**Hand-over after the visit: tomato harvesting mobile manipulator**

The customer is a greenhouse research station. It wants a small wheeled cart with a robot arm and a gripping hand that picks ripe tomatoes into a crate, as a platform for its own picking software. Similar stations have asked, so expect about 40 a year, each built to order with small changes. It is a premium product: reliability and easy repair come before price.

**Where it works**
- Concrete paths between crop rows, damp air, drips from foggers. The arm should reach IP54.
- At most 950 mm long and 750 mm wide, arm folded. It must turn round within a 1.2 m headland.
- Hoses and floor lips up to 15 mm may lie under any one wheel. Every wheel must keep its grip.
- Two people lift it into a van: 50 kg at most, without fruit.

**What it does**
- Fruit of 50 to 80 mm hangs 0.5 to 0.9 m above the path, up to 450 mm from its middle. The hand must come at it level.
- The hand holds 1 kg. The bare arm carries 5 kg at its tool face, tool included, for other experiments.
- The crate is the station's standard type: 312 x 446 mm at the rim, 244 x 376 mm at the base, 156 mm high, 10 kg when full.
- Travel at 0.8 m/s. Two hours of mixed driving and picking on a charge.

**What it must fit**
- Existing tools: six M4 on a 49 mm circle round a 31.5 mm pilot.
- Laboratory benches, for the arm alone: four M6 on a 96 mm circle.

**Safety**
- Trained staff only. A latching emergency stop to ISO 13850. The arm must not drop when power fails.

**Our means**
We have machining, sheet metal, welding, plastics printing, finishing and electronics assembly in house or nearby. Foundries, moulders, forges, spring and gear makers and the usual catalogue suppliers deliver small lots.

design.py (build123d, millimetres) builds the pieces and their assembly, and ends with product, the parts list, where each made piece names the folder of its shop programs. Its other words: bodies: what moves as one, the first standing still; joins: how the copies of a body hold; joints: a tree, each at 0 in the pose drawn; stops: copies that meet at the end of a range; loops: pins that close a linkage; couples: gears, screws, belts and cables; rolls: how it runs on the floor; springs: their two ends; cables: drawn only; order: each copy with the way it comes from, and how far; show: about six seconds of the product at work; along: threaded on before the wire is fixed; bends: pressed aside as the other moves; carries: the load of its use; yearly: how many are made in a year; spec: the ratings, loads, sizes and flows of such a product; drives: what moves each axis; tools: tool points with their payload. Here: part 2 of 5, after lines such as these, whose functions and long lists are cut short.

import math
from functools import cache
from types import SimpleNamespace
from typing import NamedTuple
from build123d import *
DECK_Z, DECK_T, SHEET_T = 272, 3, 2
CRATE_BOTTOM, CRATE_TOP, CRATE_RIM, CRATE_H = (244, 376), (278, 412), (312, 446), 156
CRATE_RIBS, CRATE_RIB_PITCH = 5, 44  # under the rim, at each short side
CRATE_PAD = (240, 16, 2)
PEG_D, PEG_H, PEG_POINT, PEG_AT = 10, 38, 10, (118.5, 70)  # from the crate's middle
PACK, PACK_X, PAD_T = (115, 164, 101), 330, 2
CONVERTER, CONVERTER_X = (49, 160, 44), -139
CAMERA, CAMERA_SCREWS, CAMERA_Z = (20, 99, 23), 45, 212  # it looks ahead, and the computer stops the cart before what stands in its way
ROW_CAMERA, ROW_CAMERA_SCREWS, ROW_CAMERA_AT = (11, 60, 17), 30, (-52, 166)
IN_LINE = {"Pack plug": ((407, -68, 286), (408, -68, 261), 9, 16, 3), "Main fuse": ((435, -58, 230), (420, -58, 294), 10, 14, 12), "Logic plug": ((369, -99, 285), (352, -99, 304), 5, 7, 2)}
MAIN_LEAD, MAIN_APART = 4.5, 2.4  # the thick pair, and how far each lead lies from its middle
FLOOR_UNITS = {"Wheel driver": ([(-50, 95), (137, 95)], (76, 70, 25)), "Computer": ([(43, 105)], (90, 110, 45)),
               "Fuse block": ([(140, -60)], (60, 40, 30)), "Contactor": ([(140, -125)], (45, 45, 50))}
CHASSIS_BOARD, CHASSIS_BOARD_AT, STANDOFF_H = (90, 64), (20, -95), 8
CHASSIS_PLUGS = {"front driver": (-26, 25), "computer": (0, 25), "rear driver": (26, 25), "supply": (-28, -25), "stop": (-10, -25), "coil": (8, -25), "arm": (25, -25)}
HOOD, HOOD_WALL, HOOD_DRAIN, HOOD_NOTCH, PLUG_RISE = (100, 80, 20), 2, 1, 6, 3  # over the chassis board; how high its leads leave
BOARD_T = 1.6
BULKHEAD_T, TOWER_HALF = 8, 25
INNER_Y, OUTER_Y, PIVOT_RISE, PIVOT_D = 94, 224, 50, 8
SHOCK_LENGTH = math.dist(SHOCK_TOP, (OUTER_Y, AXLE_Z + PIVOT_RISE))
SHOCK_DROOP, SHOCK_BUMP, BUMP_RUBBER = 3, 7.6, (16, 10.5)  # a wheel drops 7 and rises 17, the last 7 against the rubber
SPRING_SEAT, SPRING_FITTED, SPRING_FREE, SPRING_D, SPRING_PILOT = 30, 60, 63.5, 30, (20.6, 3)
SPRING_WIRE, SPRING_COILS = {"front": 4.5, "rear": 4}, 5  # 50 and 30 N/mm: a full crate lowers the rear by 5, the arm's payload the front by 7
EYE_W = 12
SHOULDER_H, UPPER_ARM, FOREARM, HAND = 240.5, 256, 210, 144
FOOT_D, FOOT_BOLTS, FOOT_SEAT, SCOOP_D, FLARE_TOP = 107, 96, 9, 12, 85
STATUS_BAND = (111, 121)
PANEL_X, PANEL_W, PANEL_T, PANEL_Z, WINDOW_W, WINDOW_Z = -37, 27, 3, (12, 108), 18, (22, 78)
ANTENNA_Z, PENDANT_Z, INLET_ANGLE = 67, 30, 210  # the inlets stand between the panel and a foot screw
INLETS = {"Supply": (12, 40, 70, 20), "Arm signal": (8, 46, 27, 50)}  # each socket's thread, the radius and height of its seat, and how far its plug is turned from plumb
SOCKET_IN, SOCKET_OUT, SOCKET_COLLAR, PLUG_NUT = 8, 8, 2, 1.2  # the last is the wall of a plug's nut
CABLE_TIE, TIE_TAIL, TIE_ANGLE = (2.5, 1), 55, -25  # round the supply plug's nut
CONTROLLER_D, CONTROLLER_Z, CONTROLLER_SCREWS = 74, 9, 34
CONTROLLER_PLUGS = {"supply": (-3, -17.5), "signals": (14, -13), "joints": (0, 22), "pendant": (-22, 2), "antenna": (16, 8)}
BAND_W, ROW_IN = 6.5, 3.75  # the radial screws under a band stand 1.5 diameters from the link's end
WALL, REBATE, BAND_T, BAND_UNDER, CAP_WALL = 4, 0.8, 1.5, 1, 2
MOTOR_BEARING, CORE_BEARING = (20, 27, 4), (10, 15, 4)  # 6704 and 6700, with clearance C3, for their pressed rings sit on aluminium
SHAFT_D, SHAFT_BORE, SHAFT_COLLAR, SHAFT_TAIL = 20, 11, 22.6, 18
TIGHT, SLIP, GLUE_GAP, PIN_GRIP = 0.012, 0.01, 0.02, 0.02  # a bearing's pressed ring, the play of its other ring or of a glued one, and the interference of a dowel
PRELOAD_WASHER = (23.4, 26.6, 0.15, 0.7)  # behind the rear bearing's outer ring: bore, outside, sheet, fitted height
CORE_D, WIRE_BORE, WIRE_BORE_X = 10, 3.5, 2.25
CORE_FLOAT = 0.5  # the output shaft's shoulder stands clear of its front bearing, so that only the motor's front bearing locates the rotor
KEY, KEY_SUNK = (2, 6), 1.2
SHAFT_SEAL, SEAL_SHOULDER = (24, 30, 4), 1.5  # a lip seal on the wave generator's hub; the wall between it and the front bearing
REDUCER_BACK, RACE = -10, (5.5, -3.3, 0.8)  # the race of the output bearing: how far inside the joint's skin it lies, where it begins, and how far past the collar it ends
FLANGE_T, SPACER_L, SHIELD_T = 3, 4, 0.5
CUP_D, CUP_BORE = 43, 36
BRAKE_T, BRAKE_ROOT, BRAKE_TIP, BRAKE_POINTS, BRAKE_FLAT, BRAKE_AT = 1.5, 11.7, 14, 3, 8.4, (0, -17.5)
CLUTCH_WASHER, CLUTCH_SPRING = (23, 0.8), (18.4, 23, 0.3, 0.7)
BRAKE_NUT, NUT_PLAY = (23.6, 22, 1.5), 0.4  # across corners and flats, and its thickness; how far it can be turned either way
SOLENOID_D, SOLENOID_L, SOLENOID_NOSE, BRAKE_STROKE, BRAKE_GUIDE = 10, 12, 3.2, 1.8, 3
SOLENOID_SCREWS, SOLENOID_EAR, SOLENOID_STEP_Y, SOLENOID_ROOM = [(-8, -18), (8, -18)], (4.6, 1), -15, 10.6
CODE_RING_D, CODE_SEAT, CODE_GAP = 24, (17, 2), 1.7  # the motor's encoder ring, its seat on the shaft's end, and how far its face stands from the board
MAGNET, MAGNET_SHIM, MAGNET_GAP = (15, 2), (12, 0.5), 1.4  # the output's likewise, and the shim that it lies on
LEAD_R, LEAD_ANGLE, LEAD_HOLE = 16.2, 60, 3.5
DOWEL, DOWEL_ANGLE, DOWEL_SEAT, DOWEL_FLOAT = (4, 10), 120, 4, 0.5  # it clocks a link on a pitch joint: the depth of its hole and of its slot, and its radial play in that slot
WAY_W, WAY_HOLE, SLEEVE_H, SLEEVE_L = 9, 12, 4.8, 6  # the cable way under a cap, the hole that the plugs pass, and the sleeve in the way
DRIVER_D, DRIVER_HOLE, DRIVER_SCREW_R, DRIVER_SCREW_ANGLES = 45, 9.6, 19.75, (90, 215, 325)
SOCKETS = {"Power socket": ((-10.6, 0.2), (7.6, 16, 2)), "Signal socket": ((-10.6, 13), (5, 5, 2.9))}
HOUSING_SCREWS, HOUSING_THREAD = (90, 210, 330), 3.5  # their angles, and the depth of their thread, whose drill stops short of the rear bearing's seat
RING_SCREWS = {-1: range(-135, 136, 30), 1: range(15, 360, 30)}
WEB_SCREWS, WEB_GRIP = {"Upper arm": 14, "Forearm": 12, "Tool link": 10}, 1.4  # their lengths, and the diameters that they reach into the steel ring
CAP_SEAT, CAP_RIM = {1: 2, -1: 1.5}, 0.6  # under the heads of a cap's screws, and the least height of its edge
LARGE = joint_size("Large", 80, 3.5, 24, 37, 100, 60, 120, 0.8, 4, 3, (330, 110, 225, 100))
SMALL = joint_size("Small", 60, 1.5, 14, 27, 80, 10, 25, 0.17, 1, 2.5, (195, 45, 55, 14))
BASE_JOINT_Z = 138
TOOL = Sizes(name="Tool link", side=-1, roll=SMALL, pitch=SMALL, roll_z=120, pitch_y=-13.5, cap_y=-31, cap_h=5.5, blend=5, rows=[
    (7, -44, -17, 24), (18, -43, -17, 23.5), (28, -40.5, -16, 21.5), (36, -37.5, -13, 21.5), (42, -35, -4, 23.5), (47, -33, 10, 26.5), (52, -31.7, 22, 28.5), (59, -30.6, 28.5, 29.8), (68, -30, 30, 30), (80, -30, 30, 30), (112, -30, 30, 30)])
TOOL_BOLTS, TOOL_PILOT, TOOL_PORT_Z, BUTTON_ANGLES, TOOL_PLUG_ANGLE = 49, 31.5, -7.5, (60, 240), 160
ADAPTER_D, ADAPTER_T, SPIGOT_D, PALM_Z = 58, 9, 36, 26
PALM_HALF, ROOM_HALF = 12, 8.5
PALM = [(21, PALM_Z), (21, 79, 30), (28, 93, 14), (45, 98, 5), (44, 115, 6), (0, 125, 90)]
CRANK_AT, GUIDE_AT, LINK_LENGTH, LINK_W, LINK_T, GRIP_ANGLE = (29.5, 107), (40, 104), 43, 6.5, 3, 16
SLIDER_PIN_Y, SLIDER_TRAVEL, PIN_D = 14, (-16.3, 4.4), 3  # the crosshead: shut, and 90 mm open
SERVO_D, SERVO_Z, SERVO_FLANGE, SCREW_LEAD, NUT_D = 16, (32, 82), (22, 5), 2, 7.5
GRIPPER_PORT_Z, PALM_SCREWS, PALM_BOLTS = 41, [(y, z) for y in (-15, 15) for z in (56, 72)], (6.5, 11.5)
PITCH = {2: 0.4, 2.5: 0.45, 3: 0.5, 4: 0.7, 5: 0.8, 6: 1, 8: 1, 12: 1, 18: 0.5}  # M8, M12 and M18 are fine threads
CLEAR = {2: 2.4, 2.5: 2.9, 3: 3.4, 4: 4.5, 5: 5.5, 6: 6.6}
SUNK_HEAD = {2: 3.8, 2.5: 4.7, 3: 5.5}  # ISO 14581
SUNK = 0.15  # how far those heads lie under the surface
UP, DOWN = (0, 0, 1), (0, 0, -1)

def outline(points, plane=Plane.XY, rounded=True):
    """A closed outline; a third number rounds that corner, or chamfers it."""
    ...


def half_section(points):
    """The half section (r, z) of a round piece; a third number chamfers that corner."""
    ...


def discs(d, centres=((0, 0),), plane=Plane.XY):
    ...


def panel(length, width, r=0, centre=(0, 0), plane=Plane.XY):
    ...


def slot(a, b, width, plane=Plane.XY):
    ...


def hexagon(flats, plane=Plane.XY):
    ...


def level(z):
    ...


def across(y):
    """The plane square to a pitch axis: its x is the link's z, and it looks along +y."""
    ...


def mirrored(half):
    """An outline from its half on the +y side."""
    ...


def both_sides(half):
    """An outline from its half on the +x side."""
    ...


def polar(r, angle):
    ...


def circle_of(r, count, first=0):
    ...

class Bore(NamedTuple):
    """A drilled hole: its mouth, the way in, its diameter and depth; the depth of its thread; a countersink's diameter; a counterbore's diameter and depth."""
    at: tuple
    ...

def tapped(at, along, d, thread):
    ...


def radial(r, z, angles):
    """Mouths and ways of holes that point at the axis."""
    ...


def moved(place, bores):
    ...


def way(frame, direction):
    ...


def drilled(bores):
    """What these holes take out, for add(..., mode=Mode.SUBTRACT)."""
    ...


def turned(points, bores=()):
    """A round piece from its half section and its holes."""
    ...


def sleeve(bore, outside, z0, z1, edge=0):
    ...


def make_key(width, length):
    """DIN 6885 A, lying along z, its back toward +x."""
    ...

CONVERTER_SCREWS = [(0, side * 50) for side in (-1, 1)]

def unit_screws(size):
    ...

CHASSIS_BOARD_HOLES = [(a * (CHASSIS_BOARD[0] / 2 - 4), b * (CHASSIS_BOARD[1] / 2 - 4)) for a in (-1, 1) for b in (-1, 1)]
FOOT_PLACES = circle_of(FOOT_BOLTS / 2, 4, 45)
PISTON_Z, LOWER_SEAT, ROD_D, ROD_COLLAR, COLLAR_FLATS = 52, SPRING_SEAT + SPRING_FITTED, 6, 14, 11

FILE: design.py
@cache
def make_shock_body():
    """z runs from the upper eye toward the lower one; the eye's bushing fills the tower."""
    seat, pilot, top, bottom = SPRING_D / 2 + 1, SPRING_PILOT[0] / 2, PISTON_Z - 3 - SHOCK_BUMP, PISTON_Z + 3 + SHOCK_DROOP
    with BuildPart() as body:
        revolve(half_section([(0, 4), (5, 4), (5, 12), (8, 15), (8, SPRING_SEAT - 5), (seat, SPRING_SEAT - 5, 1), (seat, SPRING_SEAT), (pilot, SPRING_SEAT), (pilot, SPRING_SEAT + SPRING_PILOT[1], 0.5), (9.5, SPRING_SEAT + SPRING_PILOT[1]),
                              (9.5, 72, 1), (ROD_D / 2 + 0.03, 72), (ROD_D / 2 + 0.03, bottom), (6.03, bottom), (6.03, top), (0, top)]))
        extrude(discs(16, plane=Plane.YZ), EYE_W / 2, both=True)
        extrude(discs(13, plane=Plane.YZ), TOWER_HALF - BULKHEAD_T - 0.2, both=True)
        extrude(discs(PIVOT_D + 0.04, plane=Plane.YZ), TOWER_HALF, both=True, mode=Mode.SUBTRACT)
    return body.part


@cache
def make_shock_rod():
    """Its collar and its eye, 20 across corners, pass through the spring."""
    r, collar = ROD_D / 2, LOWER_SEAT + 3
    with BuildPart() as rod:
        revolve(half_section([(0, PISTON_Z - 3), (6, PISTON_Z - 3), (6, PISTON_Z + 3), (r, PISTON_Z + 3), (r, collar), (ROD_COLLAR / 2, collar), (ROD_COLLAR / 2, collar + 3), (5, collar + 5), (5, SHOCK_LENGTH - 4), (0, SHOCK_LENGTH - 4)]))
        extrude(panel(SPRING_D, SPRING_D, plane=level(collar)) - panel(SPRING_D, COLLAR_FLATS, plane=level(collar)), 5, mode=Mode.SUBTRACT)
        extrude(discs(16, [(0, SHOCK_LENGTH)], Plane.YZ), EYE_W / 2, both=True)
        extrude(discs(PIVOT_D + 0.04, [(0, SHOCK_LENGTH)], Plane.YZ), EYE_W, both=True, mode=Mode.SUBTRACT)
    return rod.part


@cache
def make_spring_seat():
    """It is pushed in over the rod while the spring is squeezed, and settles over the flats of the rod's collar."""
    r, seat, pilot = ROD_D / 2 + 0.1, SPRING_D / 2 + 1, SPRING_PILOT[0] / 2
    with BuildPart() as dish:
        revolve(half_section([(r, -SPRING_PILOT[1]), (pilot, -SPRING_PILOT[1], 0.5), (pilot, 0), (seat, 0), (seat, 4.5, 2), (r, 4.5)]))
        extrude(discs(ROD_COLLAR + 0.2, plane=level(3)) & panel(SPRING_D, COLLAR_FLATS + 0.1, plane=level(3)), 2, mode=Mode.SUBTRACT)
        extrude(panel(SPRING_D, 2 * r, centre=(SPRING_D / 2, 0)), 5, both=True, mode=Mode.SUBTRACT)
    return dish.part


@cache
def make_bump_rubber():
    return turned([(ROD_D / 2, 0), (BUMP_RUBBER[0] / 2, 0), (BUMP_RUBBER[0] / 2, -BUMP_RUBBER[1], 2), (ROD_D / 2, -BUMP_RUBBER[1])])


@cache
def make_spring(axle):
    return sleeve(SPRING_D - 2 * SPRING_WIRE[axle], SPRING_D, 0, SPRING_FITTED)


# ================================================================ what the cart carries
def crate_outline(height, inset, fluted=True):
    """The crate's wall at that height: two flutes in each side."""
    f = height / CRATE_H
    x, y = [(a + (b - a) * f) / 2 - inset for a, b in zip(CRATE_BOTTOM, CRATE_TOP)]
    near, far, deep = 40 + 5 * f - inset, 96 - 10 * f + inset, 10
    quarter = [(x, near + 20, 3), (x - deep, near + 26, 3), (x - deep, far + 34, 3), (x, far + 40, 3), (x, y, 18 - inset), (far, y, 3), (far - 5, y - deep / 2, 3), (near + 5, y - deep / 2, 3), (near, y, 3)]
    quarter = quarter if fluted else [(x + 0.5, y + 0.5, 18 - inset)]
    return outline(mirrored([*quarter, *[(-a, b, r) for a, b, r in quarter[::-1]]]), level(height))


@cache
def make_crate():
    ledge, wall, skirt = CRATE_H - 20, 2, 13
    with BuildPart() as crate:
        loft([crate_outline(0, 0), crate_outline(ledge, 0)], ruled=True)
        loft([crate_outline(ledge, 0, False), crate_outline(CRATE_H - wall, 0, False)], ruled=True)
        extrude(panel(*CRATE_RIM, 22, plane=level(CRATE_H)), -wall)
        extrude(panel(*CRATE_RIM, 22, plane=level(CRATE_H - wall)) - panel(CRATE_RIM[0] - 2 * wall, CRATE_RIM[1] - 2 * wall, 20, plane=level(CRATE_H - wall)), -skirt)
        with BuildSketch(level(CRATE_H - wall)):
            with GridLocations(CRATE_RIB_PITCH, 1, CRATE_RIBS, 1):
                Rectangle(wall, CRATE_RIM[1] - wall)
        extrude(amount=-skirt)
        loft([crate_outline(wall, wall), crate_outline(ledge + wall, wall)], ruled=True, mode=Mode.SUBTRACT)
        loft([crate_outline(ledge + wall, wall, False), crate_outline(CRATE_H, wall, False)], ruled=True, mode=Mode.SUBTRACT)
    return crate.part


@cache
def make_crate_pad():
    """Rubber on each rail keeps the crate from sliding"""
    with BuildPart() as pad:
        extrude(panel(*CRATE_PAD[:2], 2), CRATE_PAD[2])
    return pad.part


PEG_THREAD = [tapped((0, 0, 0), UP, 5, 10.5)]


@cache
def make_crate_peg():
    """Four stand in the flutes of the crate's long sides, and their points lead it onto its place"""
    return turned([(0, 0), (PEG_D / 2, 0, 0.3), (PEG_D / 2, PEG_H - PEG_POINT), (2, PEG_H, 0.5), (0, PEG_H)], PEG_THREAD)


@cache
def make_pack():
    """The sleeve is shrunk round the cells and stands open at both ends."""
    with BuildPart() as pack:
        extrude(panel(PACK[0], PACK[2], 4, (0, PACK[2] / 2), Plane.XZ), PACK[1] / 2, both=True)
        for side in (-1, 1):
            extrude(panel(PACK[0] - 22, PACK[2] - 22, 5, (0, PACK[2] / 2), Plane.XZ.offset(side * PACK[1] / 2)), -side, mode=Mode.SUBTRACT)
    return pack.part


@cache
def make_pack_pad():
    with BuildPart() as pad:
        extrude(panel(80, 50, 3), PAD_T)
    return pad.part


def unit_threads(places):
    return [tapped((x, y, 0), UP, 4, 8) for x, y in places]


@cache
def make_floor_unit(name):
    """A cased unit with cooling ribs and two threads in its base"""
    length, width, height = size = FLOOR_UNITS[name][1]
    with BuildPart() as unit:
        extrude(panel(length, width, 3), height)
        with BuildSketch(level(height)):
            with GridLocations(7, 1, int(length / 7) - 1, 1):
                Rectangle(3.5, width - 24)
        extrude(amount=-height / 5, mode=Mode.SUBTRACT)
        add(drilled(unit_threads(unit_screws(size))), mode=Mode.SUBTRACT)
    return unit.part


@cache
def make_converter():
    with BuildPart() as case:
        extrude(panel(CONVERTER[0], CONVERTER[2], 3, (0, CONVERTER[2] / 2), Plane.XZ), CONVERTER[1] / 2 - 3, both=True)
        add(drilled(unit_threads(CONVERTER_SCREWS)), mode=Mode.SUBTRACT)
    return case.part


@cache
def make_converter_end():
    with BuildPart() as end:
        extrude(panel(CONVERTER[0], CONVERTER[2], 3, (0, CONVERTER[2] / 2), Plane.XZ), 3)
        extrude(panel(CONVERTER[0] - 8, CONVERTER[2] - 8, 9, (0, CONVERTER[2] / 2), Plane.XZ.offset(3)), -1, mode=Mode.SUBTRACT)
        extrude(panel(10, 17, 1, (0, CONVERTER[2] / 2 + 3), Plane.XZ.offset(2)), 3)
    return end.part


@cache
def make_stop_button():
    return turned([(0, -42), (10, -42), (10, -14), (11, -14), (11, 0), (15, 0), (15, 16, 1), (8, 16), (8, 4), (0, 4)])


@cache
def make_stop_mushroom():
    with BuildPart() as head:
        revolve(outline([(0, 10), (8, 10), (8, 21), (17, 21, 1), (17, 29, 4), (0, 32)], Plane.XZ))
    return head.part


@cache
def make_power_button():
    return turned([(0, -32), (8.5, -32), (8.5, -14), (9.5, -14), (9.5, 0), (12, 0), (12, 2.5, 1.2), (8, 2.5), (8, 1.5), (6.5, 1.5), (6.5, 2.5), (0, 2.5)])


@cache
def make_grommet(hole, t):
    r = hole / 2
    return turned([(r - 1.5, -t - 1.5), (r + 1, -t - 1.5, 0.5), (r + 1, -t), (r, -t), (r, 0), (r + 2, 0), (r + 2, 1.5, 0.5), (r - 1.5, 1.5)])


@cache
def make_in_line(name):
    """A plug in its socket, or a fuse holder, under shrink sleeve; z runs along the leads."""
    a, b, thick, wide, taper = IN_LINE[name]
    length = math.dist(a, b)
    with BuildPart() as body:
        loft([panel(share * thick, (share + 1) / 2 * wide, share * thick / 3, plane=level(z)) for z, share in ((0, 0.6), (taper, 1), (length - taper, 1), (length, 0.6))], ruled=True)
        if name == "Main fuse":
            extrude(discs(MAIN_LEAD, [(0, -MAIN_APART)]), length, mode=Mode.SUBTRACT)  # the return lead passes it uncut
    return body.part


CAMERA_THREADS = [tapped((0, side * CAMERA_SCREWS / 2, 0), (-1, 0, 0), 3, 5) for side in (-1, 1)]
ROW_CAMERA_THREADS = [tapped((0, side * ROW_CAMERA_SCREWS / 2, 0), (-1, 0, 0), 2, 5) for side in (-1, 1)]


@cache
def make_camera(row):
    """It looks along -x, through four windows."""
    depth, length, height = ROW_CAMERA if row else CAMERA
    with BuildPart() as camera:
        extrude(panel(length, height, height / 4, plane=Plane.YZ), -depth)
        extrude(discs(0.4 * height, [(share * length, 0) for share in (-0.35, -0.18, 0.05, 0.35)], Plane.YZ.offset(-depth)), 1.5, mode=Mode.SUBTRACT)
        add(drilled(ROW_CAMERA_THREADS if row else CAMERA_THREADS), mode=Mode.SUBTRACT)
    return camera.part


@cache
def make_chassis_board():
    with BuildPart() as board:
        extrude(panel(*CHASSIS_BOARD, 3), BOARD_T)
        extrude(discs(3.2, CHASSIS_BOARD_HOLES), BOARD_T, mode=Mode.SUBTRACT)
    return board.part


@cache
def make_board_hood():
    """It keeps drip and mud off the chassis board, on whose corners it stands. z = 0 is the floor plate; the leads leave by notches in its skirt"""
    length, width, height = HOOD
    board = STANDOFF_H - SHEET_T + BOARD_T
    with BuildPart() as hood:
        extrude(panel(length, width, 5, plane=level(HOOD_DRAIN)), height - HOOD_DRAIN)
        fillet(hood.edges().group_by(Axis.Z)[-1], 2)
        extrude(panel(length - 2 * HOOD_WALL, width - 2 * HOOD_WALL, 3), height - HOOD_WALL, mode=Mode.SUBTRACT)
        extrude(discs(7, CHASSIS_BOARD_HOLES, level(board)), height - HOOD_WALL - board)
        extrude(discs(CLEAR[3], CHASSIS_BOARD_HOLES), height, mode=Mode.SUBTRACT)
        for x, y in CHASSIS_PLUGS.values():
            extrude(slot((x, 0), (x, board + PLUG_RISE), HOOD_NOTCH, Plane.XZ.offset(-math.copysign(width / 2, y))), 2 * HOOD_WALL, both=True, mode=Mode.SUBTRACT)
    return hood.part


# ================================================================ arm joints, in three sizes
HOUSING_FIRST, LINK_FIRST, FLANGE_FIRST = 0, 30, 60  # where each ring of screws begins


def face_hole(at, along, d, grip):
    """A thread in a reducer's face, no deeper than its screw needs: the metal behind it is the bearing's."""
    return tapped(at, along, d, math.ceil(10 * (grip + 1.5 * PITCH[d])) / 10)


def fixed_ring_threads(s):
    return [*[face_hole((x, y, s.back), UP, 2.5, 3) for x, y in circle_of(s.r - 6, 6, HOUSING_FIRST)], *[tapped(*h, 2.5, 4.5) for h in radial(s.seat, -s.row, RING_SCREWS[-1])]]


def output_ring_threads(s):
    return [*[face_hole((x, y, s.front), DOWN, s.bolt, WEB_GRIP * s.bolt) for x, y in circle_of(s.r - 8, 6, LINK_FIRST)],
            *[face_hole((x, y, s.front), DOWN, 2.5, 3.2) for x, y in circle_of(s.r - 8, 3, FLANGE_FIRST)], *[tapped(*h, 2.5, 4.5) for h in radial(s.seat, s.row, RING_SCREWS[1])]]


def dowel_place(s, further=0):
    return polar(s.r - 8 + further, DOWEL_ANGLE)


def face_seal(s):
    """Bore and cord of the O-rings on the reducer's faces."""
    return 2 * s.spline + 2, 1


def seal_groove(s, z, way_in):
    r = sum(face_seal(s)) / 2
    return [(r - 0.7, z), (r - 0.7, z + 0.75 * way_in), (r + 0.7, z + 0.75 * way_in), (r + 0.7, z)]


@cache
def make_reducer_fixed(s):
    """The flexspline with the outer ring of the crossed-roller bearing, whose collar shows between the links.
    The race is 5.5 long at least, and no hole reaches it: there is room for the section of a 40 x 51 x 5 bearing in the small joint and of a 50 x 61 x 5 in the medium. Its rollers are left out"""
    top, race, low, high = s.collar - 0.4, s.r - RACE[0], RACE[1] - 0.1, s.collar + RACE[2] - 0.1
    return turned([(s.spline - 0.6, s.back), *seal_groove(s, s.back, 1), (s.seat - 0.02, s.back, 0.4), (s.seat - 0.02, -s.collar), (s.r - 0.2, -s.collar, 0.2), (s.r - 0.2, top, 0.2), (s.seat - 0.2, top), (s.seat - 0.2, high),
                   (race, high), (race, low), (s.spline - 0.1, low), (s.spline - 0.1, s.front - 2), (s.spline - 0.6, s.front - 2)], fixed_ring_threads(s))


@cache
def make_reducer_output(s):
    """The rigid ring, which is also the bearing's inner ring."""
    race, high = s.r - RACE[0] - 0.05, s.collar + RACE[2]
    return turned([(s.spline, RACE[1]), (race, RACE[1]), (race, high), (s.seat - 0.02, high), (s.seat - 0.02, s.front, 0.4), *seal_groove(s, s.front, -1)[::-1], (s.spline, s.front)],
                  [*output_ring_threads(s), Bore((*dowel_place(s), s.front), DOWN, DOWEL[0] - PIN_GRIP, DOWEL_SEAT)])


def key_levels(s):
    """The middles of the keys in the wave generator and in the rotor."""
    return s.back + 6.5, s.wall - 0.5 - s.stator / 2


def keyed_ring(points, end):
    """Its keyway is open toward the motor's rear, and ends at that level."""
    top = SHAFT_D / 2 - KEY_SUNK + KEY[0] + 0.1
    with BuildPart() as ring:
        revolve(half_section(points))
        extrude(panel(top, KEY[0], centre=(top / 2, 0), plane=level(end)), -40, mode=Mode.SUBTRACT)
    return ring.part


@cache
def make_wave_generator(s):
    """Its hub, hardened to 55 HRC and plunge ground, is the seal's track. It stops on the front bearing's inner ring; its keyway is blind, so that no grease passes."""
    bore, hub, end = SHAFT_D / 2 + 0.02, SHAFT_SEAL[0] / 2, s.seal - SEAL_SHOULDER
    return keyed_ring([(bore, end, 0.3), (hub - 0.8, end), (hub, end + 1.4), (hub, 0), (s.spline - 0.65, 0), (s.spline - 0.65, s.nose), (bore, s.nose)], 0)


@cache
def make_stator(s):
    """Laminations, with the windings' heads at both ends."""
    r, bore, z0, z1 = s.stator_r - 0.02, s.rotor / 2 + 0.4, s.wall - 0.5, s.wall - 0.5 - s.stator
    return turned([(bore + 0.6, z0), (r - 2, z0, 1), (r - 2, z0 - 3), (r, z0 - 3, 0.3), (r, z1 + 3), (r - 2, z1 + 3), (r - 2, z1, 1), (bore + 0.6, z1), (bore + 0.6, z1 + 3), (bore, z1 + 3), (bore, z0 - 3), (bore + 0.6, z0 - 3)])


@cache
def make_rotor(s):
    bore = SHAFT_D / 2 + 0.02
    return keyed_ring([(bore, s.wall - 3, 0.3), (s.rotor / 2, s.wall - 3), (s.rotor / 2, s.plate + SPACER_L), (bore, s.plate + SPACER_L)], s.wall)


def motor_housing_bores(s):
    return [*[Bore((x, y, s.back), DOWN, 2.7, FLANGE_T + 0.5) for x, y in circle_of(s.r - 6, 6, HOUSING_FIRST)],
            *[Bore(*h, 2.2, 2, sink=SUNK_HEAD[2] + 2 * SUNK) for h in radial(s.housing, s.plate - 2.5, HOUSING_SCREWS)]]


@cache
def make_motor_housing(s):
    """In front the seal's seat, and pilot and flange for the reducer; behind, seats for the stator and the front bearing, which is set in retaining compound and locates the rotor."""
    pilot, end, bearing = s.spline - 0.62, s.plate - 5, (MOTOR_BEARING[1] + GLUE_GAP) / 2
    throat, seal, nose, shoulder = SHAFT_SEAL[0] / 2 + 0.5, SHAFT_SEAL[1] / 2, s.seal + SHAFT_SEAL[2], s.seal - SEAL_SHOULDER
    return turned([(throat, s.seal), (seal, s.seal), (seal, nose, 0.3), (seal + 1, nose), (pilot, s.back + 1.5), (pilot, s.back), (s.seat - 0.15, s.back), (s.seat - 0.15, s.back - FLANGE_T),
                   (s.housing, s.back - FLANGE_T), (s.housing, end), (s.stator_r, end, 0.3), (s.stator_r, s.wall - 3.5), (s.stator_r - 1.5, s.wall - 3.5), (s.stator_r - 1.5, s.wall),
                   (bearing, s.wall, 0.3), (bearing, shoulder), (throat, shoulder)], motor_housing_bores(s))


DRIVER_SCREWS = [polar(DRIVER_SCREW_R, angle) for angle in DRIVER_SCREW_ANGLES]
SOLENOID_SLOT = [BRAKE_AT, (BRAKE_AT[0], BRAKE_AT[1] - 3)]


def rear_housing_bores(s):
    return [*[tapped(*h, 2, HOUSING_THREAD) for h in radial(s.stator_r, s.plate - 2.5, HOUSING_SCREWS)], *[tapped((x, y, s.board), UP, 2, 5.5) for x, y in DRIVER_SCREWS], *[tapped((x, y, s.solenoid), UP, 2, 5.6) for x, y in SOLENOID_SCREWS],
            Bore((*BRAKE_AT, s.plate), DOWN, BRAKE_GUIDE, 8, reamed=True), Bore((*polar(LEAD_R, LEAD_ANGLE), s.plate), DOWN, LEAD_HOLE, 7)]


@cache
def make_rear_housing(s):
    """The rear bearing floats in it on a wave washer. It guides the brake pin, and holds the solenoid in a gap of its cup and the board on the rim."""
    bearing, neck = (MOTOR_BEARING[1] + SLIP) / 2, [(s.housing, s.cup - 1), (CUP_D / 2, s.cup - 1)] * (s.housing > CUP_D / 2)
    floor = s.plate - MOTOR_BEARING[2] - PRELOAD_WASHER[3]
    with BuildPart() as housing:
        revolve(half_section([(bearing, s.plate, 0.3), (s.stator_r - 0.02, s.plate, 0.4), (s.stator_r - 0.02, s.plate - 5), (s.housing, s.plate - 5), *neck, (CUP_D / 2, s.board), (CUP_BORE / 2, s.board), (CUP_BORE / 2, s.cup),
                              (bearing - 1.5, s.cup), (bearing - 1.5, floor), (bearing, floor)]))
        extrude(panel(CUP_D, 20, centre=(0, SOLENOID_STEP_Y - 10), plane=level(s.solenoid)), s.board - s.solenoid, mode=Mode.SUBTRACT)
        extrude(slot(*SOLENOID_SLOT, SOLENOID_ROOM, level(s.cup)), s.board - s.cup, mode=Mode.SUBTRACT)
        add(drilled(rear_housing_bores(s)), mode=Mode.SUBTRACT)
    return housing.part


@cache
def make_shield(s):
    """Soft steel between the motor's field and the encoders."""
    with BuildPart() as plate:
        extrude(discs(2 * s.stator_r - 1), SHIELD_T)
        extrude(discs(MOTOR_BEARING[1] + 0.8), SHIELD_T, mode=Mode.SUBTRACT)
        extrude(slot(polar(LEAD_R - 3, LEAD_ANGLE), polar(LEAD_R, LEAD_ANGLE), LEAD_HOLE + 0.5), SHIELD_T, mode=Mode.SUBTRACT)
    return plate.part


def tail_thread(s):
    """The ends of the brake nut's thread."""
    return s.tail + CODE_SEAT[1], s.nut + NUT_PLAY


@cache
def make_motor_shaft(s):
    """Hollow, with a bearing in each end and two keyways. Its tail has a flat for the brake's washers, a thread for their nut, and the code ring's seat."""
    nose, tail, r, seat, width = s.nose, s.tail, (SHAFT_D + TIGHT) / 2, (CORE_BEARING[1] - TIGHT) / 2, CORE_BEARING[2]
    with BuildPart() as shaft:
        revolve(half_section([(seat, nose, 0.2), (r, nose, 0.5), (r, s.wall), (SHAFT_COLLAR / 2, s.wall), (SHAFT_COLLAR / 2, s.wall - 3), (r, s.wall - 3), (r, s.clutch, 0.3), (SHAFT_TAIL / 2, s.clutch),
                              (SHAFT_TAIL / 2, tail + CODE_SEAT[1], 0.3), (CODE_SEAT[0] / 2, tail + CODE_SEAT[1]), (CODE_SEAT[0] / 2, tail, 0.2),
                              (seat, tail, 0.2), (seat, tail + width), (seat - 0.9, tail + width), (seat - 0.9, tail + width + 0.5), (SHAFT_BORE / 2, tail + width + 0.5),
                              (SHAFT_BORE / 2, nose - width - 0.5), (seat - 0.9, nose - width - 0.5), (seat - 0.9, nose - width), (seat, nose - width)]))
        with Locations(*[(SHAFT_D / 2 - KEY_SUNK, 0, z) for z in key_levels(s)]):
            add(make_key(*KEY), mode=Mode.SUBTRACT)
        extrude(panel(4, SHAFT_D, centre=(BRAKE_FLAT + 2, 0), plane=level(s.clutch)), tail - s.clutch, mode=Mode.SUBTRACT)
    return shaft.part


def output_shaft_bores(s):
    end = s.board + MAGNET_GAP
    return [*[Bore((x, y, s.face), DOWN, CLEAR[s.bolt], FLANGE_T + 0.5) for x, y in circle_of(s.r - 8, 6, LINK_FIRST)],
            *[Bore((x, y, s.face), DOWN, 2.7, FLANGE_T + 0.5, sink=SUNK_HEAD[2.5] + 2 * SUNK) for x, y in circle_of(s.r - 8, 3, FLANGE_FIRST)],
            Bore((*dowel_place(s), s.face), DOWN, CLEAR[DOWEL[0]], FLANGE_T + 0.5),
            *[Bore((0, side * WIRE_BORE_X, z), along, WIRE_BORE, (s.face - end) / 2 + 1, sink=WIRE_BORE + 0.6) for side in (-1, 1) for z, along in ((s.face, DOWN), (end, UP))]]


@cache
def make_output_shaft(s):
    """The output flange and its shaft, which reaches back to the encoder; one bore is for power, the other for signals. The link's dowel passes the flange with play."""
    pilot, core, shoulder, end = s.spline - 0.02, (CORE_D - SLIP) / 2, s.nose + CORE_FLOAT, s.board + MAGNET_GAP
    return turned([(0, s.face), (s.seat - 0.1, s.face, 0.5), (s.seat - 0.1, s.front), (pilot, s.front), (pilot, s.front - 1.5, 0.3), (CORE_D / 2 + 0.9, s.front - 1.5), (CORE_D / 2 + 0.9, shoulder), (core, shoulder),
                   (core, end, 0.3), (0, end)], output_shaft_bores(s))


def rubber_ring(s, width):
    """Drawn at its free size, 1 mm under the groove that it is stretched into"""
    bore = 2 * (s.r - REBATE) - BAND_UNDER
    return sleeve(bore, bore + 2 * BAND_T, 0, width - 0.2)


@cache
def make_band(s):
    """The black rubber band over a ring of screws."""
    return rubber_ring(s, BAND_W)


@cache
def make_lead_sleeve():
    """It lines the hole of the stator's lead."""
    return sleeve(LEAD_HOLE - 0.6, LEAD_HOLE + 0.1, 0, 6)


@cache
def make_cable_sleeve(width=WAY_W, height=SLEEVE_H, length=SLEEVE_L):
    """Round both leads. One lies in a link's cable way; a smaller one is glued to each joint's board and to the leads, and keeps the coil's pull off their solder."""
    with BuildPart() as guard:
        extrude(panel(width, height, 1), length)
        extrude(panel(width - 1.4, height - 1.4, 1.2), length, mode=Mode.SUBTRACT)
    return guard.part


@cache
def make_rotor_spacer():
    return sleeve(SHAFT_D + 0.1, SHAFT_COLLAR, 0, SPACER_L, 0.2)


@cache
def make_brake_disc():
    """Three points for the brake pin to catch. Between two of them the collar has 86 degrees, or 4.7 ms at the motor's top speed of 3030 rpm.
    Its bore is round: once it is caught, the shaft slips in it until the arm stands."""
    with BuildPart() as disc:
        with BuildSketch():
            Circle(BRAKE_ROOT)
            with PolarLocations(0, BRAKE_POINTS):
                add(outline(mirrored([(BRAKE_ROOT - 1, 2), (BRAKE_TIP, 1, 0.5)])))
            fillet([v for v in vertices() if abs(math.hypot(v.X, v.Y) - BRAKE_ROOT) < 0.01 and abs(v.Y) > 0.01], 0.8)
            Circle(SHAFT_TAIL / 2 + 0.125, mode=Mode.SUBTRACT)
        extrude(amount=BRAKE_T)
    return disc.part


BRAKE_NUT_THREAD = [Bore((0, 0, BRAKE_NUT[2]), DOWN, SHAFT_TAIL, BRAKE_NUT[2] + 2, BRAKE_NUT[2] + 1)]


@cache
def make_brake_nut():
    with BuildPart() as nut:
        extrude(hexagon(BRAKE_NUT[1]) & discs(BRAKE_NUT[0]), BRAKE_NUT[2])
        add(drilled(BRAKE_NUT_THREAD), mode=Mode.SUBTRACT)
    return nut.part


@cache
def make_friction_washer():
    """The flat in its bore makes it turn with the shaft."""
    with BuildPart() as washer:
        extrude(discs(CLUTCH_WASHER[0]), CLUTCH_WASHER[1])
        extrude(discs(SHAFT_TAIL + 0.2) - panel(4, SHAFT_D, centre=(BRAKE_FLAT + 2.1, 0)), CLUTCH_WASHER[1], mode=Mode.SUBTRACT)
    return washer.part


@cache
def make_brake_solenoid():
    """z = 0 is the step that its ears lie on. It pulls the pin back against a spring of 0.4 N with 0.7 N, and is then held at 0.3 of the current."""
    with BuildPart() as case:
        extrude(discs(SOLENOID_D, [BRAKE_AT], level(SOLENOID_NOSE)), -SOLENOID_L)
        extrude(slot(*SOLENOID_SCREWS, SOLENOID_EAR[0]), -SOLENOID_EAR[1])
        extrude(discs(2.2, SOLENOID_SCREWS), -SOLENOID_EAR[1], mode=Mode.SUBTRACT)
        extrude(discs(4.06, [BRAKE_AT], level(SOLENOID_NOSE)), -7, mode=Mode.SUBTRACT)
    return case.part


@cache
def make_brake_pin():
    """z = 0 is the solenoid's nose. Without power its spring moves it one stroke, and its hardened, square-edged collar stands between the disc's points.
    From a point's face its 1.9 g are through the disc's whole thickness in 3.8 ms, so the next point is caught at any speed."""
    r, guide, collar = SOLENOID_D / 2, BRAKE_GUIDE / 2 - 0.03, 0.1 + BRAKE_T
    return turned([(0, -7), (2, -7), (2, 0.1), (r, 0.1), (r, collar), (guide, collar), (guide, collar + BRAKE_STROKE + 3.5, 0.3), (0, collar + BRAKE_STROKE + 3.5)])


@cache
def make_shaft_seal():
    """Its lip looks toward the reducer's grease. Drawn free: the lip is stretched by the hub, and the rim squeezed by its seat."""
    inside, outside, width = SHAFT_SEAL[0] / 2, SHAFT_SEAL[1] / 2 + 0.1, SHAFT_SEAL[2]
    return turned([(inside + 0.5, 0), (outside, 0, 0.4), (outside, width), (outside - 1, width), (outside - 1, 1.2), (inside + 1.2, 1.2), (inside + 0.7, width - 0.4), (inside + 0.2, width - 0.4), (inside - 0.2, width - 1)])


@cache
def make_motor_encoder_ring():
    """A cap: its skirt is centred on the shaft's end, and its lip stops on the end face, which sets the reader's gap and holds it square.
    Its face, z = 0, is a mirror with dark lines, read by light, so that the output's magnet is the only one near the board."""
    lip, seat, floor = MAGNET[0] / 2 + 0.3, CODE_SEAT[0] / 2 + GLUE_GAP, MAGNET_SHIM[1] + MAGNET[1] + MAGNET_GAP - CODE_GAP
    top = floor + CODE_SEAT[1] - 0.1
    return turned([(lip, 0), (CODE_RING_D / 2, 0, 0.2), (CODE_RING_D / 2, top, 0.2), (seat, top, 0.2), (seat, floor), (lip, floor)])


@cache
def make_output_encoder_ring():
    """Magnetised across its diameter: 27 to 54 mT at the sensor. It lies on a shim on the rear bearing's inner ring, which turns with it."""
    return sleeve(CORE_D + 2 * GLUE_GAP, MAGNET[0], 0, MAGNET[1], 0.2)

def turned_over(places):
    """Places of a joint, on its board, whose top looks away from the motor."""
    return [(x, -y) for x, y in places]


@cache
def make_joint_board():
    with BuildPart() as board:
        extrude(discs(DRIVER_D), BOARD_T)
        extrude(discs(DRIVER_HOLE), BOARD_T, mode=Mode.SUBTRACT)
        extrude(slot(*turned_over(SOLENOID_SLOT), SOLENOID_ROOM), BOARD_T, mode=Mode.SUBTRACT)
        extrude(discs(2.2, turned_over(DRIVER_SCREWS)), BOARD_T, mode=Mode.SUBTRACT)
    return board.part


@cache
def make_socket(name):
    """A low socket on a joint's board, with its keyed plug pushed in from the side."""
    length, width, height = SOCKETS[name][1]
    with BuildPart() as socket:
        extrude(panel(length, width), height)
        extrude(panel(2, width - 2, centre=(1 - length / 2, 0), plane=level(height)), -0.3, mode=Mode.SUBTRACT)
    return socket.part


def rebate_bores(s, end):
    """The countersunk holes under a band, in a link on the fixed (-1) or the output (1) side of a joint."""
    return [Bore(*h, 2.7, 3.2, sink=SUNK_HEAD[2.5] + 2 * SUNK) for h in radial(s.r - REBATE, end * s.row, RING_SCREWS[end])]


# ================================================================ arm base
BASE_TOP, BASE_JOINT = BASE_JOINT_Z - LARGE.collar, Pos(0, 0, BASE_JOINT_Z) * Rot(0, 0, 270)
BASE_PANEL_SCREWS = [(0, z) for z in (PANEL_Z[0] + 5, PANEL_Z[1] - 14)]
CONTROLLER_HOLES = circle_of(CONTROLLER_SCREWS, 4, 22.5)
BASE_BORES = [*[Bore((x, y, 0), UP, CLEAR[6], FOOT_SEAT + 1) for x, y in FOOT_PLACES], *moved(BASE_JOINT, rebate_bores(LARGE, -1)), *[tapped((x, y, CONTROLLER_Z), UP, 2.5, 6) for x, y in CONTROLLER_HOLES],
              *[Bore((PANEL_X, y, z), (1, 0, 0), 2.5, 7.5, 6) for y, z in BASE_PANEL_SCREWS],
              *[Bore(*h, d, r - 22, 14, counter=(d + 3, 4)) for d, r, z, _ in INLETS.values() for h in radial(r + 4, z, [INLET_ANGLE])]]


@cache
def make_arm_base():
    """It holds the first joint above the controller. Four scoops reach the M6 screws in its foot."""
    s, foot = LARGE, FOOT_D / 2
    rebate, groove = BASE_JOINT_Z - s.lip, s.r - REBATE
    with BuildPart() as base:
        with BuildSketch(Plane.XZ):
            with BuildLine():
                Polyline((s.r, FLARE_TOP), (s.r, STATUS_BAND[0]), (groove, STATUS_BAND[0]), (groove, STATUS_BAND[1]), (s.r, STATUS_BAND[1]), (s.r, rebate), (groove, rebate), (groove, BASE_TOP),
                         (s.seat + 0.4, BASE_TOP), (s.seat, BASE_TOP - 0.4), (s.seat, BASE_TOP - 15), (s.housing + 1, BASE_TOP - 15), (s.housing + 1, 84), (29, 80), (29, CONTROLLER_Z),
                         (CONTROLLER_D / 2 + 1, CONTROLLER_Z), (CONTROLLER_D / 2 + 1, 0), (foot - 0.5, 0), (foot, 0.5), (foot, 7))
                TangentArc((s.r, FLARE_TOP), (foot, 7), tangent=(0, -1))
            make_face()
        revolve()
        extrude(discs(SCOOP_D, FOOT_PLACES, level(FOOT_SEAT)), FLARE_TOP, mode=Mode.SUBTRACT)
        extrude(panel(PANEL_W + 0.4, PANEL_Z[1] - PANEL_Z[0] + 0.4, 5.2, (0, sum(PANEL_Z) / 2), Plane.YZ.offset(PANEL_X)), -20, mode=Mode.SUBTRACT)
        extrude(panel(WINDOW_W, WINDOW_Z[1] - WINDOW_Z[0], 5.2, (0, sum(WINDOW_Z) / 2), Plane.YZ.offset(PANEL_X)), 12, mode=Mode.SUBTRACT)
        add(drilled(BASE_BORES), mode=Mode.SUBTRACT)
    return base.part


BASE_PANEL_BORES = [*[Bore((y, z, PANEL_T), DOWN, 2.7, PANEL_T + 1, sink=SUNK_HEAD[2.5] + 2 * SUNK) for y, z in BASE_PANEL_SCREWS],
                    Bore((0, ANTENNA_Z, PANEL_T), DOWN, 6, PANEL_T + 4, PANEL_T + 2), Bore((0, PENDANT_Z, PANEL_T), DOWN, 12, PANEL_T + 4, PANEL_T + 2)]


@cache
def make_base_panel():
    with BuildPart() as plate:
        extrude(panel(PANEL_W, PANEL_Z[1] - PANEL_Z[0], 5, (0, sum(PANEL_Z) / 2)), PANEL_T)
        add(drilled(BASE_PANEL_BORES), mode=Mode.SUBTRACT)
    return plate.part


@cache
def make_status_band():
    return rubber_ring(LARGE, STATUS_BAND[1] - STATUS_BAND[0])


SUPPLY_PEGS = [Bore((CONTROLLER_PLUGS["supply"][0] + side * 8, CONTROLLER_PLUGS["supply"][1] - 2.3, BOARD_T), DOWN, 3, BOARD_T + 1) for side in (-1, 1)]  # of a Mega-Fit header


@cache
def make_controller_board():
    with BuildPart() as board:
        extrude(discs(CONTROLLER_D), BOARD_T)
        extrude(discs(2.7, CONTROLLER_HOLES), BOARD_T, mode=Mode.SUBTRACT)
        add(drilled(SUPPLY_PEGS), mode=Mode.SUBTRACT)
    return board.part


@cache
def make_antenna():
    """z runs out of the panel, y is up; the whip is folded upright."""
    with BuildPart() as antenna:
        revolve(half_section([(0, -7), (3, -7), (3, 0), (4.2, 0), (4.2, 8), (3, 9), (3, 30), (0, 30)]))
        with BuildSketch(Plane.XY.offset(30)):
            Polygon((0, -5), (3.4, -5), (3.4, 20), (2.6, 76), (1.6, 78), (0, 78), align=None)
        revolve(axis=Axis((0, 0, 30), (0, 1, 0)))
    return antenna.part


@cache
def make_pendant_plug():
    return turned([(0, -8), (6, -8), (6, 0), (7.5, 0), (7.5, 14), (7, 14), (7, 40), (0, 40)])


@cache
def make_pendant_stub():
    return turned([(0, 40), (6.6, 40), (6, 70), (2.5, 92, 1), (0, 92)])


@cache
def make_angled_plug(d):
    """A round socket with its right-angled plug, whose lead leaves along -y."""
    with BuildPart() as plug:
        revolve(half_section([(0, -8), (d / 2, -8), (d / 2, 0), (d / 2 + 1, 0), (d / 2 + 1, d + 4, 1.5), (0, d + 4)]))
        extrude(discs(0.7 * d, [(0, 0.6 * d + 2)], Plane.XZ), 1.8 * d)
    return plug.part


@cache
def make_inlet_socket(d):
    """Screwed into the base from outside; its collar lies on z = 0."""
    r = d / 2
    return turned([(0, -SOCKET_IN), (r, -SOCKET_IN, 0.5), (r, 0), (r + 1, 0), (r + 1, SOCKET_COLLAR), (r, SOCKET_COLLAR), (r, SOCKET_OUT, 0.5), (0, SOCKET_OUT)])


def inlet_outlet(d):
    """Where the lead leaves an inlet's plug."""
    return 0, -1.5 * d, SOCKET_OUT + 0.4 * d


@cache
def make_inlet_plug(d):
    """Right-angled; its nut goes on the socket."""
    r, (_, y, z) = d / 2, inlet_outlet(d)
    with BuildPart() as plug:
        revolve(half_section([(0, SOCKET_OUT), (r, SOCKET_OUT), (r, SOCKET_COLLAR + 0.5), (r + PLUG_NUT, SOCKET_COLLAR + 0.5), (r + PLUG_NUT, z + 0.45 * d, 1.5), (0, z + 0.45 * d)]))
        extrude(discs(0.75 * d, [(0, z)], Plane.XZ), -y)
    return plug.part


@cache
def make_cable_tie():
    """Its tail is left uncut."""
    (width, t), r = CABLE_TIE, INLETS["Supply"][0] / 2 + PLUG_NUT
    with BuildPart() as tie:
        extrude(discs(2 * (r + t)), width)
        extrude(panel(4, 3, 0.5, (0, -r - 1.5)), width)
        extrude(panel(TIE_TAIL, t, centre=(TIE_TAIL / 2, -r - 1.5)), width)
        extrude(discs(2 * r), width, mode=Mode.SUBTRACT)
    return tie.part


# ================================================================ links
def smooth(rows, count=26):
    """Rows at even steps, on curves that pass through the given ones and never overshoot them."""
    steps = [math.hypot(b[0] - a[0], 0.7 * max(abs(v - u) for u, v in zip(a[1:], b[1:]))) for a, b in zip(rows, rows[1:])]
    rates = [[(v - u) / h for u, v in zip(a, b)] for a, b, h in zip(rows, rows[1:], steps)]
    slopes = [rates[0], *([2 * p * q / (p + q) if p * q > 0 else 0 for p, q in zip(a, b)] for a, b in zip(rates, rates[1:])), rates[-1]]
    out = []
    for i in range(count):
        s, k = i * sum(steps) / (count - 1), 0
        while k < len(steps) - 1 and s > steps[k]:
            s, k = s - steps[k], k + 1
        t, h = s / steps[k], steps[k]
        out.append([(1 + 2 * t) * (1 - t) ** 2 * a + t * (1 - t) ** 2 * h * p + t * t * (3 - 2 * t) * b + t * t * (t - 1) * h * q for a, b, p, q in zip(rows[k], rows[k + 1], slopes[k], slopes[k + 1])])
    return out


def loop(points):
    """The face inside a closed curve through these points."""
    return Face(Wire([Edge.make_spline(points, periodic=True, parameters=list(range(len(points) + 1)))]))


def ovals(rows, side):
    """An oval section at each row."""
    turns = [k * math.pi / 12 for k in range(24)]
    return [loop([(half * math.sin(t), (y0 + y1) / 2 + side * (y1 - y0) / 2 * math.cos(t), z) for t in turns]) for z, y0, y1, half in smooth(rows)]


def room_rows(link):
    """The rows of a link's hollow: one wall inside its skin and inside the face under its cap."""
    fine, rows = smooth(link.rows, 200), []
    for z, *_ in smooth(link.rows, 18):
        near = [(row, math.sqrt(WALL ** 2 - (row[0] - z) ** 2)) for row in fine if abs(row[0] - z) < WALL]
        y0, y1, half = max(r[1] + w for r, w in near), min(r[2] - w for r, w in near), min(r[3] - w for r, w in near)
        a, b = (y0, min(y1, link.cap_y - WALL)) if link.side > 0 else (max(y0, link.cap_y + WALL - 0.5), y1)
        if link.side > 0 or z > link.pitch.r + 3:
            rows.append((z, a, b, half * math.sqrt((b - a) / (y1 - y0))))
    return rows


def roll_frame(link):
    """A roll joint's board has its inlet toward -y, where the leads come up the neck."""
    return Pos(0, 0, link.roll_z) * Rot(0, 0, 90)


def pitch_frame(link):
    """The pitch joint's output points to -y."""
    return Plane(origin=(0, link.pitch_y, 0), x_dir=UP, z_dir=(0, -1, 0)).location


def about(frame, points):
    """A half section, set on a joint's frame, and that joint's axis: what revolve takes."""
    return frame * half_section(points), Axis(frame.position, way(frame, UP))


@cache
def blended(link):
    """The flowing body and the pitch joint's barrel, blended into one; the barrel is still too long at both ends."""
    with BuildPart() as body:
        loft(ovals(link.rows, link.side))
        extrude(discs(2 * link.pitch.r, plane=across(link.cap_y + 35 * link.side).rotated((0, 90 - 90 * link.side, 0))), (link.pitch_y - link.cap_y) - 48 * link.side)
        fillet([e for e in body.edges().filter_by(GeomType.BSPLINE) if abs(math.hypot((e @ 0.5).X, (e @ 0.5).Z) - link.pitch.r) < 0.01], link.blend)
    return body.part


@cache
def skin(link, stock=0):
    """A link's outside between its machined faces, with that much stock on them."""
    p = link.pitch
    end = -p.lip if link.side > 0 else p.collar - stock
    with BuildPart() as body:
        add(blended(link))
        extrude(panel(400, 200, plane=across(link.cap_y + stock * link.side)), 60 * link.side, mode=Mode.SUBTRACT)
        revolve(*about(pitch_frame(link), [(0, end), (p.r + 1, end), (p.r + 1, end + 40 * link.side), (0, end + 40 * link.side)]), mode=Mode.SUBTRACT)
    return body.part


def cap_screws(link):
    """Where the cap's three screws stand, on the plane across the pitch axis."""
    return circle_of(link.pitch.r - 3.6, 3) if link.side > 0 else circle_of(link.pitch.r - 8, 3, 60)


def cable_slot(link):
    """The ends of the cable way in the face under the cap, and its width and depth."""
    r = link.pitch.r
    return ((4.5 - r, -7), (4.5 - r, 7), WAY_W, 10) if link.side > 0 else ((r - 16, 0), (r + 6, 0), WAY_W, SLEEVE_H)


def sleeve_frame(link):
    return Pos(0, link.cap_y + cable_slot(link)[3] - SLEEVE_H / 2, link.pitch.r - 9)


def web(link):
    return link.pitch_y - link.pitch.face - link.cap_y


def eye(link):
    """The radius of the opening in the web, in which the leads' slack lies."""
    return max(link.pitch.r - 13, 18.5)


def web_seat(link):
    """How deep the heads of the web's screws lie."""
    return web(link) + FLANGE_T + WEB_GRIP * link.pitch.bolt - WEB_SCREWS[link.name]


def web_bores(link):
    """The six screws that hold a link on its pitch joint's output."""
    p = link.pitch
    return moved(across(link.cap_y).location, [Bore((x, y, 0), UP, p.bolt + 0.2, web(link) + 1, counter=(2 * p.bolt, web_seat(link))) for x, y in circle_of(p.r - 8, 6, LINK_FIRST)])


def dowel_slot(link):
    """It points at the joint's axis, so that the seat alone centres the link and the dowel only clocks it."""
    p = link.pitch
    return pitch_frame(link) * slot(dowel_place(p, -DOWEL_FLOAT), dowel_place(p, DOWEL_FLOAT), DOWEL[0] + 0.03, level(p.face))


def link_bores(link):
    """Holes at the roll end, under the band of the pitch end, and in the face under the cap."""
    p, face = link.pitch, across(link.cap_y).location
    bores = moved(roll_frame(link), rebate_bores(link.roll, link.side))
    if link.side > 0:
        return bores + moved(pitch_frame(link), rebate_bores(p, -1)) + moved(face, [tapped((x, y, 0), DOWN, 2, 4.5) for x, y in cap_screws(link)])
    return bores + web_bores(link) + moved(face, [*[tapped((x, y, 0), UP, 2, 5.1) for x, y in cap_screws(link)], Bore((p.r + 6, 0, 0), UP, WAY_HOLE, 8.5)])


SEAT_DEPTH, RIM_IN = 7.5, 6.5  # the bore past a reducer's back, for the motor housing's flange and screws; the cast rim inside a seat


@cache
def make_head_link(link):
    """Shoulder, elbow and wrist: a bell on the roll joint's output, a neck, and a barrel round the pitch joint."""
    s, p = link.roll, link.pitch
    a, b, width, depth = cable_slot(link)
    cap = link.pitch_y - link.cap_y
    with BuildPart() as body:
        add(skin(link))
        loft(ovals(room_rows(link), 1), mode=Mode.SUBTRACT)
        revolve(*about(pitch_frame(link), [(0, 0), (p.r - WALL, 0), (p.r - WALL, cap + 8), (p.r - RIM_IN, cap + 5.5), (p.r - RIM_IN, cap - 1), (0, cap - 1)]), mode=Mode.SUBTRACT)
        revolve(*about(pitch_frame(link), [(p.r - WALL, -p.lip), (p.r - REBATE, -p.lip), (p.r - REBATE, -p.collar), (p.r - WALL, -p.collar)]))
        revolve(*about(pitch_frame(link), [(0, -p.collar), (p.seat + 0.4, -p.collar), (p.seat, -p.collar - 0.4), (p.seat, p.back - SEAT_DEPTH), (0, p.back - SEAT_DEPTH)]), mode=Mode.SUBTRACT)
        revolve(*about(roll_frame(link), [(s.r - RIM_IN, s.collar), (s.r - REBATE, s.collar), (s.r - REBATE, s.lip), (s.r - 2, s.lip), (s.r - 2, s.face + 3.5), (s.r - RIM_IN, s.face + 3.5)]))
        revolve(*about(roll_frame(link), [(0, s.collar), (s.seat + 0.4, s.collar), (s.seat, s.collar + 0.4), (s.seat, s.face), (0, s.face)]), mode=Mode.SUBTRACT)
        extrude(slot(a, b, width, across(link.cap_y)), -depth, mode=Mode.SUBTRACT)
        add(drilled(link_bores(link)), mode=Mode.SUBTRACT)
    return body.part


@cache
def make_arm_link(link):
    """Upper arm, forearm and tool link: a web on the pitch joint's output, a neck, and a barrel round the roll joint."""
    s, p = link.roll, link.pitch
    a, b, width, depth = cable_slot(link)
    with BuildPart() as body:
        add(skin(link))
        loft(ovals(room_rows(link), -1), mode=Mode.SUBTRACT)
        revolve(*about(pitch_frame(link), [(0, p.collar), (p.seat + 0.4, p.collar), (p.seat, p.collar + 0.4), (p.seat, p.face), (eye(link), p.face), (eye(link), p.face + web(link) + 1), (0, p.face + web(link) + 1)]), mode=Mode.SUBTRACT)
        revolve(*about(roll_frame(link), [(s.r - WALL, -s.lip), (s.r - REBATE, -s.lip), (s.r - REBATE, -s.collar), (s.r - WALL, -s.collar)]))
        revolve(*about(roll_frame(link), [(0, -s.collar), (s.seat + 0.4, -s.collar), (s.seat, -s.collar - 0.4), (s.seat, s.back - SEAT_DEPTH), (0, s.back - SEAT_DEPTH)]), mode=Mode.SUBTRACT)
        extrude(slot(a, b, width, across(link.cap_y)), depth, mode=Mode.SUBTRACT)
        extrude(dowel_slot(link), DOWEL_SEAT, (0, -1, 0), mode=Mode.SUBTRACT)
        add(drilled(link_bores(link)), mode=Mode.SUBTRACT)
    return body.part


CAP_CROWN = [(0, 1), (0.35, 0.985), (0.65, 0.945), (0.88, 0.885), (1, 0.8)]  # share of the height, and of the outline


def cap_frame(link):
    return Plane(origin=(0, link.cap_y, 0), x_dir=UP, z_dir=(0, link.side, 0)).location


@cache
def make_link_cap(link):
    """The drop-shaped cover on a link's cut face, z = 0. It is flat over the joint, and its tail runs out into the neck. Its rim is bedded on silicone"""
    rim = (cap_frame(link).inverse() * skin(link).faces().filter_by(Plane.XZ).sort_by(Axis.Y)[-1 if link.side > 0 else 0]).outer_wire()
    edge = [(-link.side * p.X, p.Y) for p in rim.positions([k / 40 for k in range(40)])]
    r, tail = link.pitch.r, max(x for x, _ in edge)

    def crown(low, high, wall):
        sections = []
        for h, share in CAP_CROWN:
            f = share * (1 - wall / r)
            tip = (1 - h) * (tail - 4 * wall) + h * f * r * 1.1
            sections.append(loop([(-link.side * ((x + r) * (tip + f * r) / (tail + r) - f * r), f * y, low + h * (high - low)) for x, y in edge]))
        return sections

    with BuildPart() as room:
        loft(crown(-0.1, link.cap_h - CAP_WALL, CAP_WALL + 0.2))
        extrude(discs(7.4, cap_screws(link), level(-1)), link.cap_h + 1, mode=Mode.SUBTRACT)
    with BuildPart() as cap:
        loft(sections := crown(CAP_RIM, link.cap_h, 0))
        extrude(sections[0], CAP_RIM, DOWN)
        add(room.part, mode=Mode.SUBTRACT)
        add(drilled([Bore((x, y, link.cap_h + 1), DOWN, CLEAR[2], link.cap_h + 2, counter=(4.4, link.cap_h + 1 - CAP_SEAT[link.side])) for x, y in cap_screws(link)]), mode=Mode.SUBTRACT)
    return cap.part


# ================================================================ tool flange and gripper
TOOL_JOINT = Pos(0, 0, -HAND) * roll_frame(TOOL)
TOOL_FLOOR = (-3.2, -2)  # the two faces of the wall behind the pilot
TOOL_HOLES = circle_of(TOOL_BOLTS / 2, 6, 20)
TOOL_PORTS = [Bore(*h, 8, 14.5, 12.5) for h in radial(SMALL.r, TOOL_PORT_Z, [*BUTTON_ANGLES, TOOL_PLUG_ANGLE])]
TOOL_FLANGE_BORES = [*moved(TOOL_JOINT, rebate_bores(SMALL, 1)), *[tapped((x, y, 0), DOWN, 4, 8) for x, y in TOOL_HOLES], *TOOL_PORTS]


@cache
def make_tool_flange():
    """z = 0 is the tool face: six M4 on a 49 mm circle round a 31.5 mm pilot."""
    s, z = SMALL, TOOL.roll_z - HAND
    return turned([(0, TOOL_FLOOR[1]), (TOOL_PILOT / 2, TOOL_FLOOR[1]), (TOOL_PILOT / 2, 0, 0.3), (s.r, 0, 0.6), (s.r, z + s.lip), (s.r - REBATE, z + s.lip), (s.r - REBATE, z + s.collar), (s.seat, z + s.collar, 0.4), (s.seat, z + s.face),
                   (20.5, z + s.face), (20.5, TOOL_FLOOR[0]), (0, TOOL_FLOOR[0])], TOOL_FLANGE_BORES)


@cache
def make_teach_button():
    return turned([(0, -10), (4, -10), (4, 0), (6.5, 0), (6.5, 4), (5.5, 6.5), (3, 7.5), (0, 7.5)])


ADAPTER_BORES = [*[Bore((x, y, ADAPTER_T), DOWN, CLEAR[4], ADAPTER_T + 1, counter=(7.5, 4.5)) for x, y in TOOL_HOLES],
                 *[Bore(*h, 3.2, 12, sink=SUNK_HEAD[3] + 2 * SUNK) for h in radial(ADAPTER_D / 2, 5.5, (0, 180))]]


@cache
def make_gripper_adapter():
    return turned([(10, -1.8), (TOOL_PILOT / 2 - 0.02, -1.8, 0.3), (TOOL_PILOT / 2 - 0.02, 0), (ADAPTER_D / 2, 0, 0.4), (ADAPTER_D / 2, ADAPTER_T, 0.8), (SPIGOT_D / 2, ADAPTER_T, 0.4), (SPIGOT_D / 2, 1.5), (10, 1.5)], ADAPTER_BORES)


GRIPPER_BASE_BORES = [*[tapped(*h, 3, 6) for h in radial(SPIGOT_D / 2, 5.5, (0, 180))],
                      *[Bore((a * PALM_BOLTS[0], b * PALM_BOLTS[1], 2), UP, CLEAR[3], PALM_Z - 1, counter=(6, PALM_Z - 7)) for a in (-1, 1) for b in (-1, 1)]]


@cache
def make_gripper_base():
    """The round black foot; four screws go up through it into the palm."""
    return turned([(6, 2), (SPIGOT_D / 2 - 0.02, 2, 0.4), (SPIGOT_D / 2 - 0.02, ADAPTER_T), (26, ADAPTER_T, 0.4), (26, 14), (24.5, PALM_Z, 0.5), (6, PALM_Z)], GRIPPER_BASE_BORES)


SLIDER_Z = CRANK_AT[1]
PALM_PIVOTS = [(side * y, z) for side in (-1, 1) for y, z in (CRANK_AT, GUIDE_AT)]


def palm_pockets(lid):
    """Outlines and depths: the room of servo and linkage, the nest of the socket, the grooves that guide and stop the crosshead."""
    servo, flange, top, hand = SERVO_D / 2 + 0.3, SERVO_FLANGE[0] / 2 + 0.05, SERVO_Z[1] + 0.05, -1 if lid else 1
    low = top - SERVO_FLANGE[1] - 0.1
    room = [(servo, SERVO_Z[0] - 1, 2.1), (servo, low, 0.5), (flange, low, 2.1), (flange, top, 2.1), (6, top, 0.5), (6, top + 2.5, 0.5), (18.5, top + 2.5, 3), (27, 98, 2), (34, 98.5, 1), (38, 88, 3), (56, 88, 3), (56, 132, 3), (14, 132, 3), (14, 119, 1)]
    return [(outline(both_sides(room)), ROOM_HALF), (panel(13, 15, 2.1, (hand * 10.5, GRIPPER_PORT_Z)), 6.2), (panel(14, 8.1, 2.1, (hand * 20, GRIPPER_PORT_Z)), 4.05),
            *[(slot((y, SLIDER_Z + SLIDER_TRAVEL[0]), (y, SLIDER_Z + SLIDER_TRAVEL[1]), PIN_D + 0.1), ROOM_HALF + 2) for y in (-SLIDER_PIN_Y, SLIDER_PIN_Y)]]


def palm_bores(lid):
    screws = [Bore((y, z, -PALM_HALF), UP, CLEAR[2.5], PALM_HALF + 1, counter=(5, 5)) if lid else tapped((y, z, 0), DOWN, 2.5, 6.5) for y, z in PALM_SCREWS]
    return [*[Bore((y, z, -ROOM_HALF), DOWN, PIN_D + 0.05, PALM_HALF - ROOM_HALF + 2, reamed=True) for y, z in PALM_PIVOTS], *screws,
            *[tapped((side * PALM_BOLTS[1], PALM_Z, -PALM_BOLTS[0]), (0, 1, 0), 3, 6.5) for side in (-1, 1)]]


@cache
def make_palm_half(lid):
    """Drawn flat: z = 0 is the face where the halves meet, and y points to the fingers."""
    with BuildPart() as half:
        extrude(outline(both_sides(PALM)), -PALM_HALF)
        for shape, depth in palm_pockets(lid):
            extrude(shape, -depth, mode=Mode.SUBTRACT)
        add(drilled(palm_bores(lid)), mode=Mode.SUBTRACT)
    return half.part


LINK_END = polar(LINK_LENGTH, 90 - GRIP_ANGLE)
LINK_BORES = [Bore((x, y, LINK_T), DOWN, PIN_D - PIN_GRIP, LINK_T + 2, reamed=True) for x, y in ((0, 0), LINK_END)]
LEVER = CRANK_AT[0] - SLIDER_PIN_Y
LEVER_REACH = math.hypot(LEVER, SLIDER_TRAVEL[0]) + 0.2
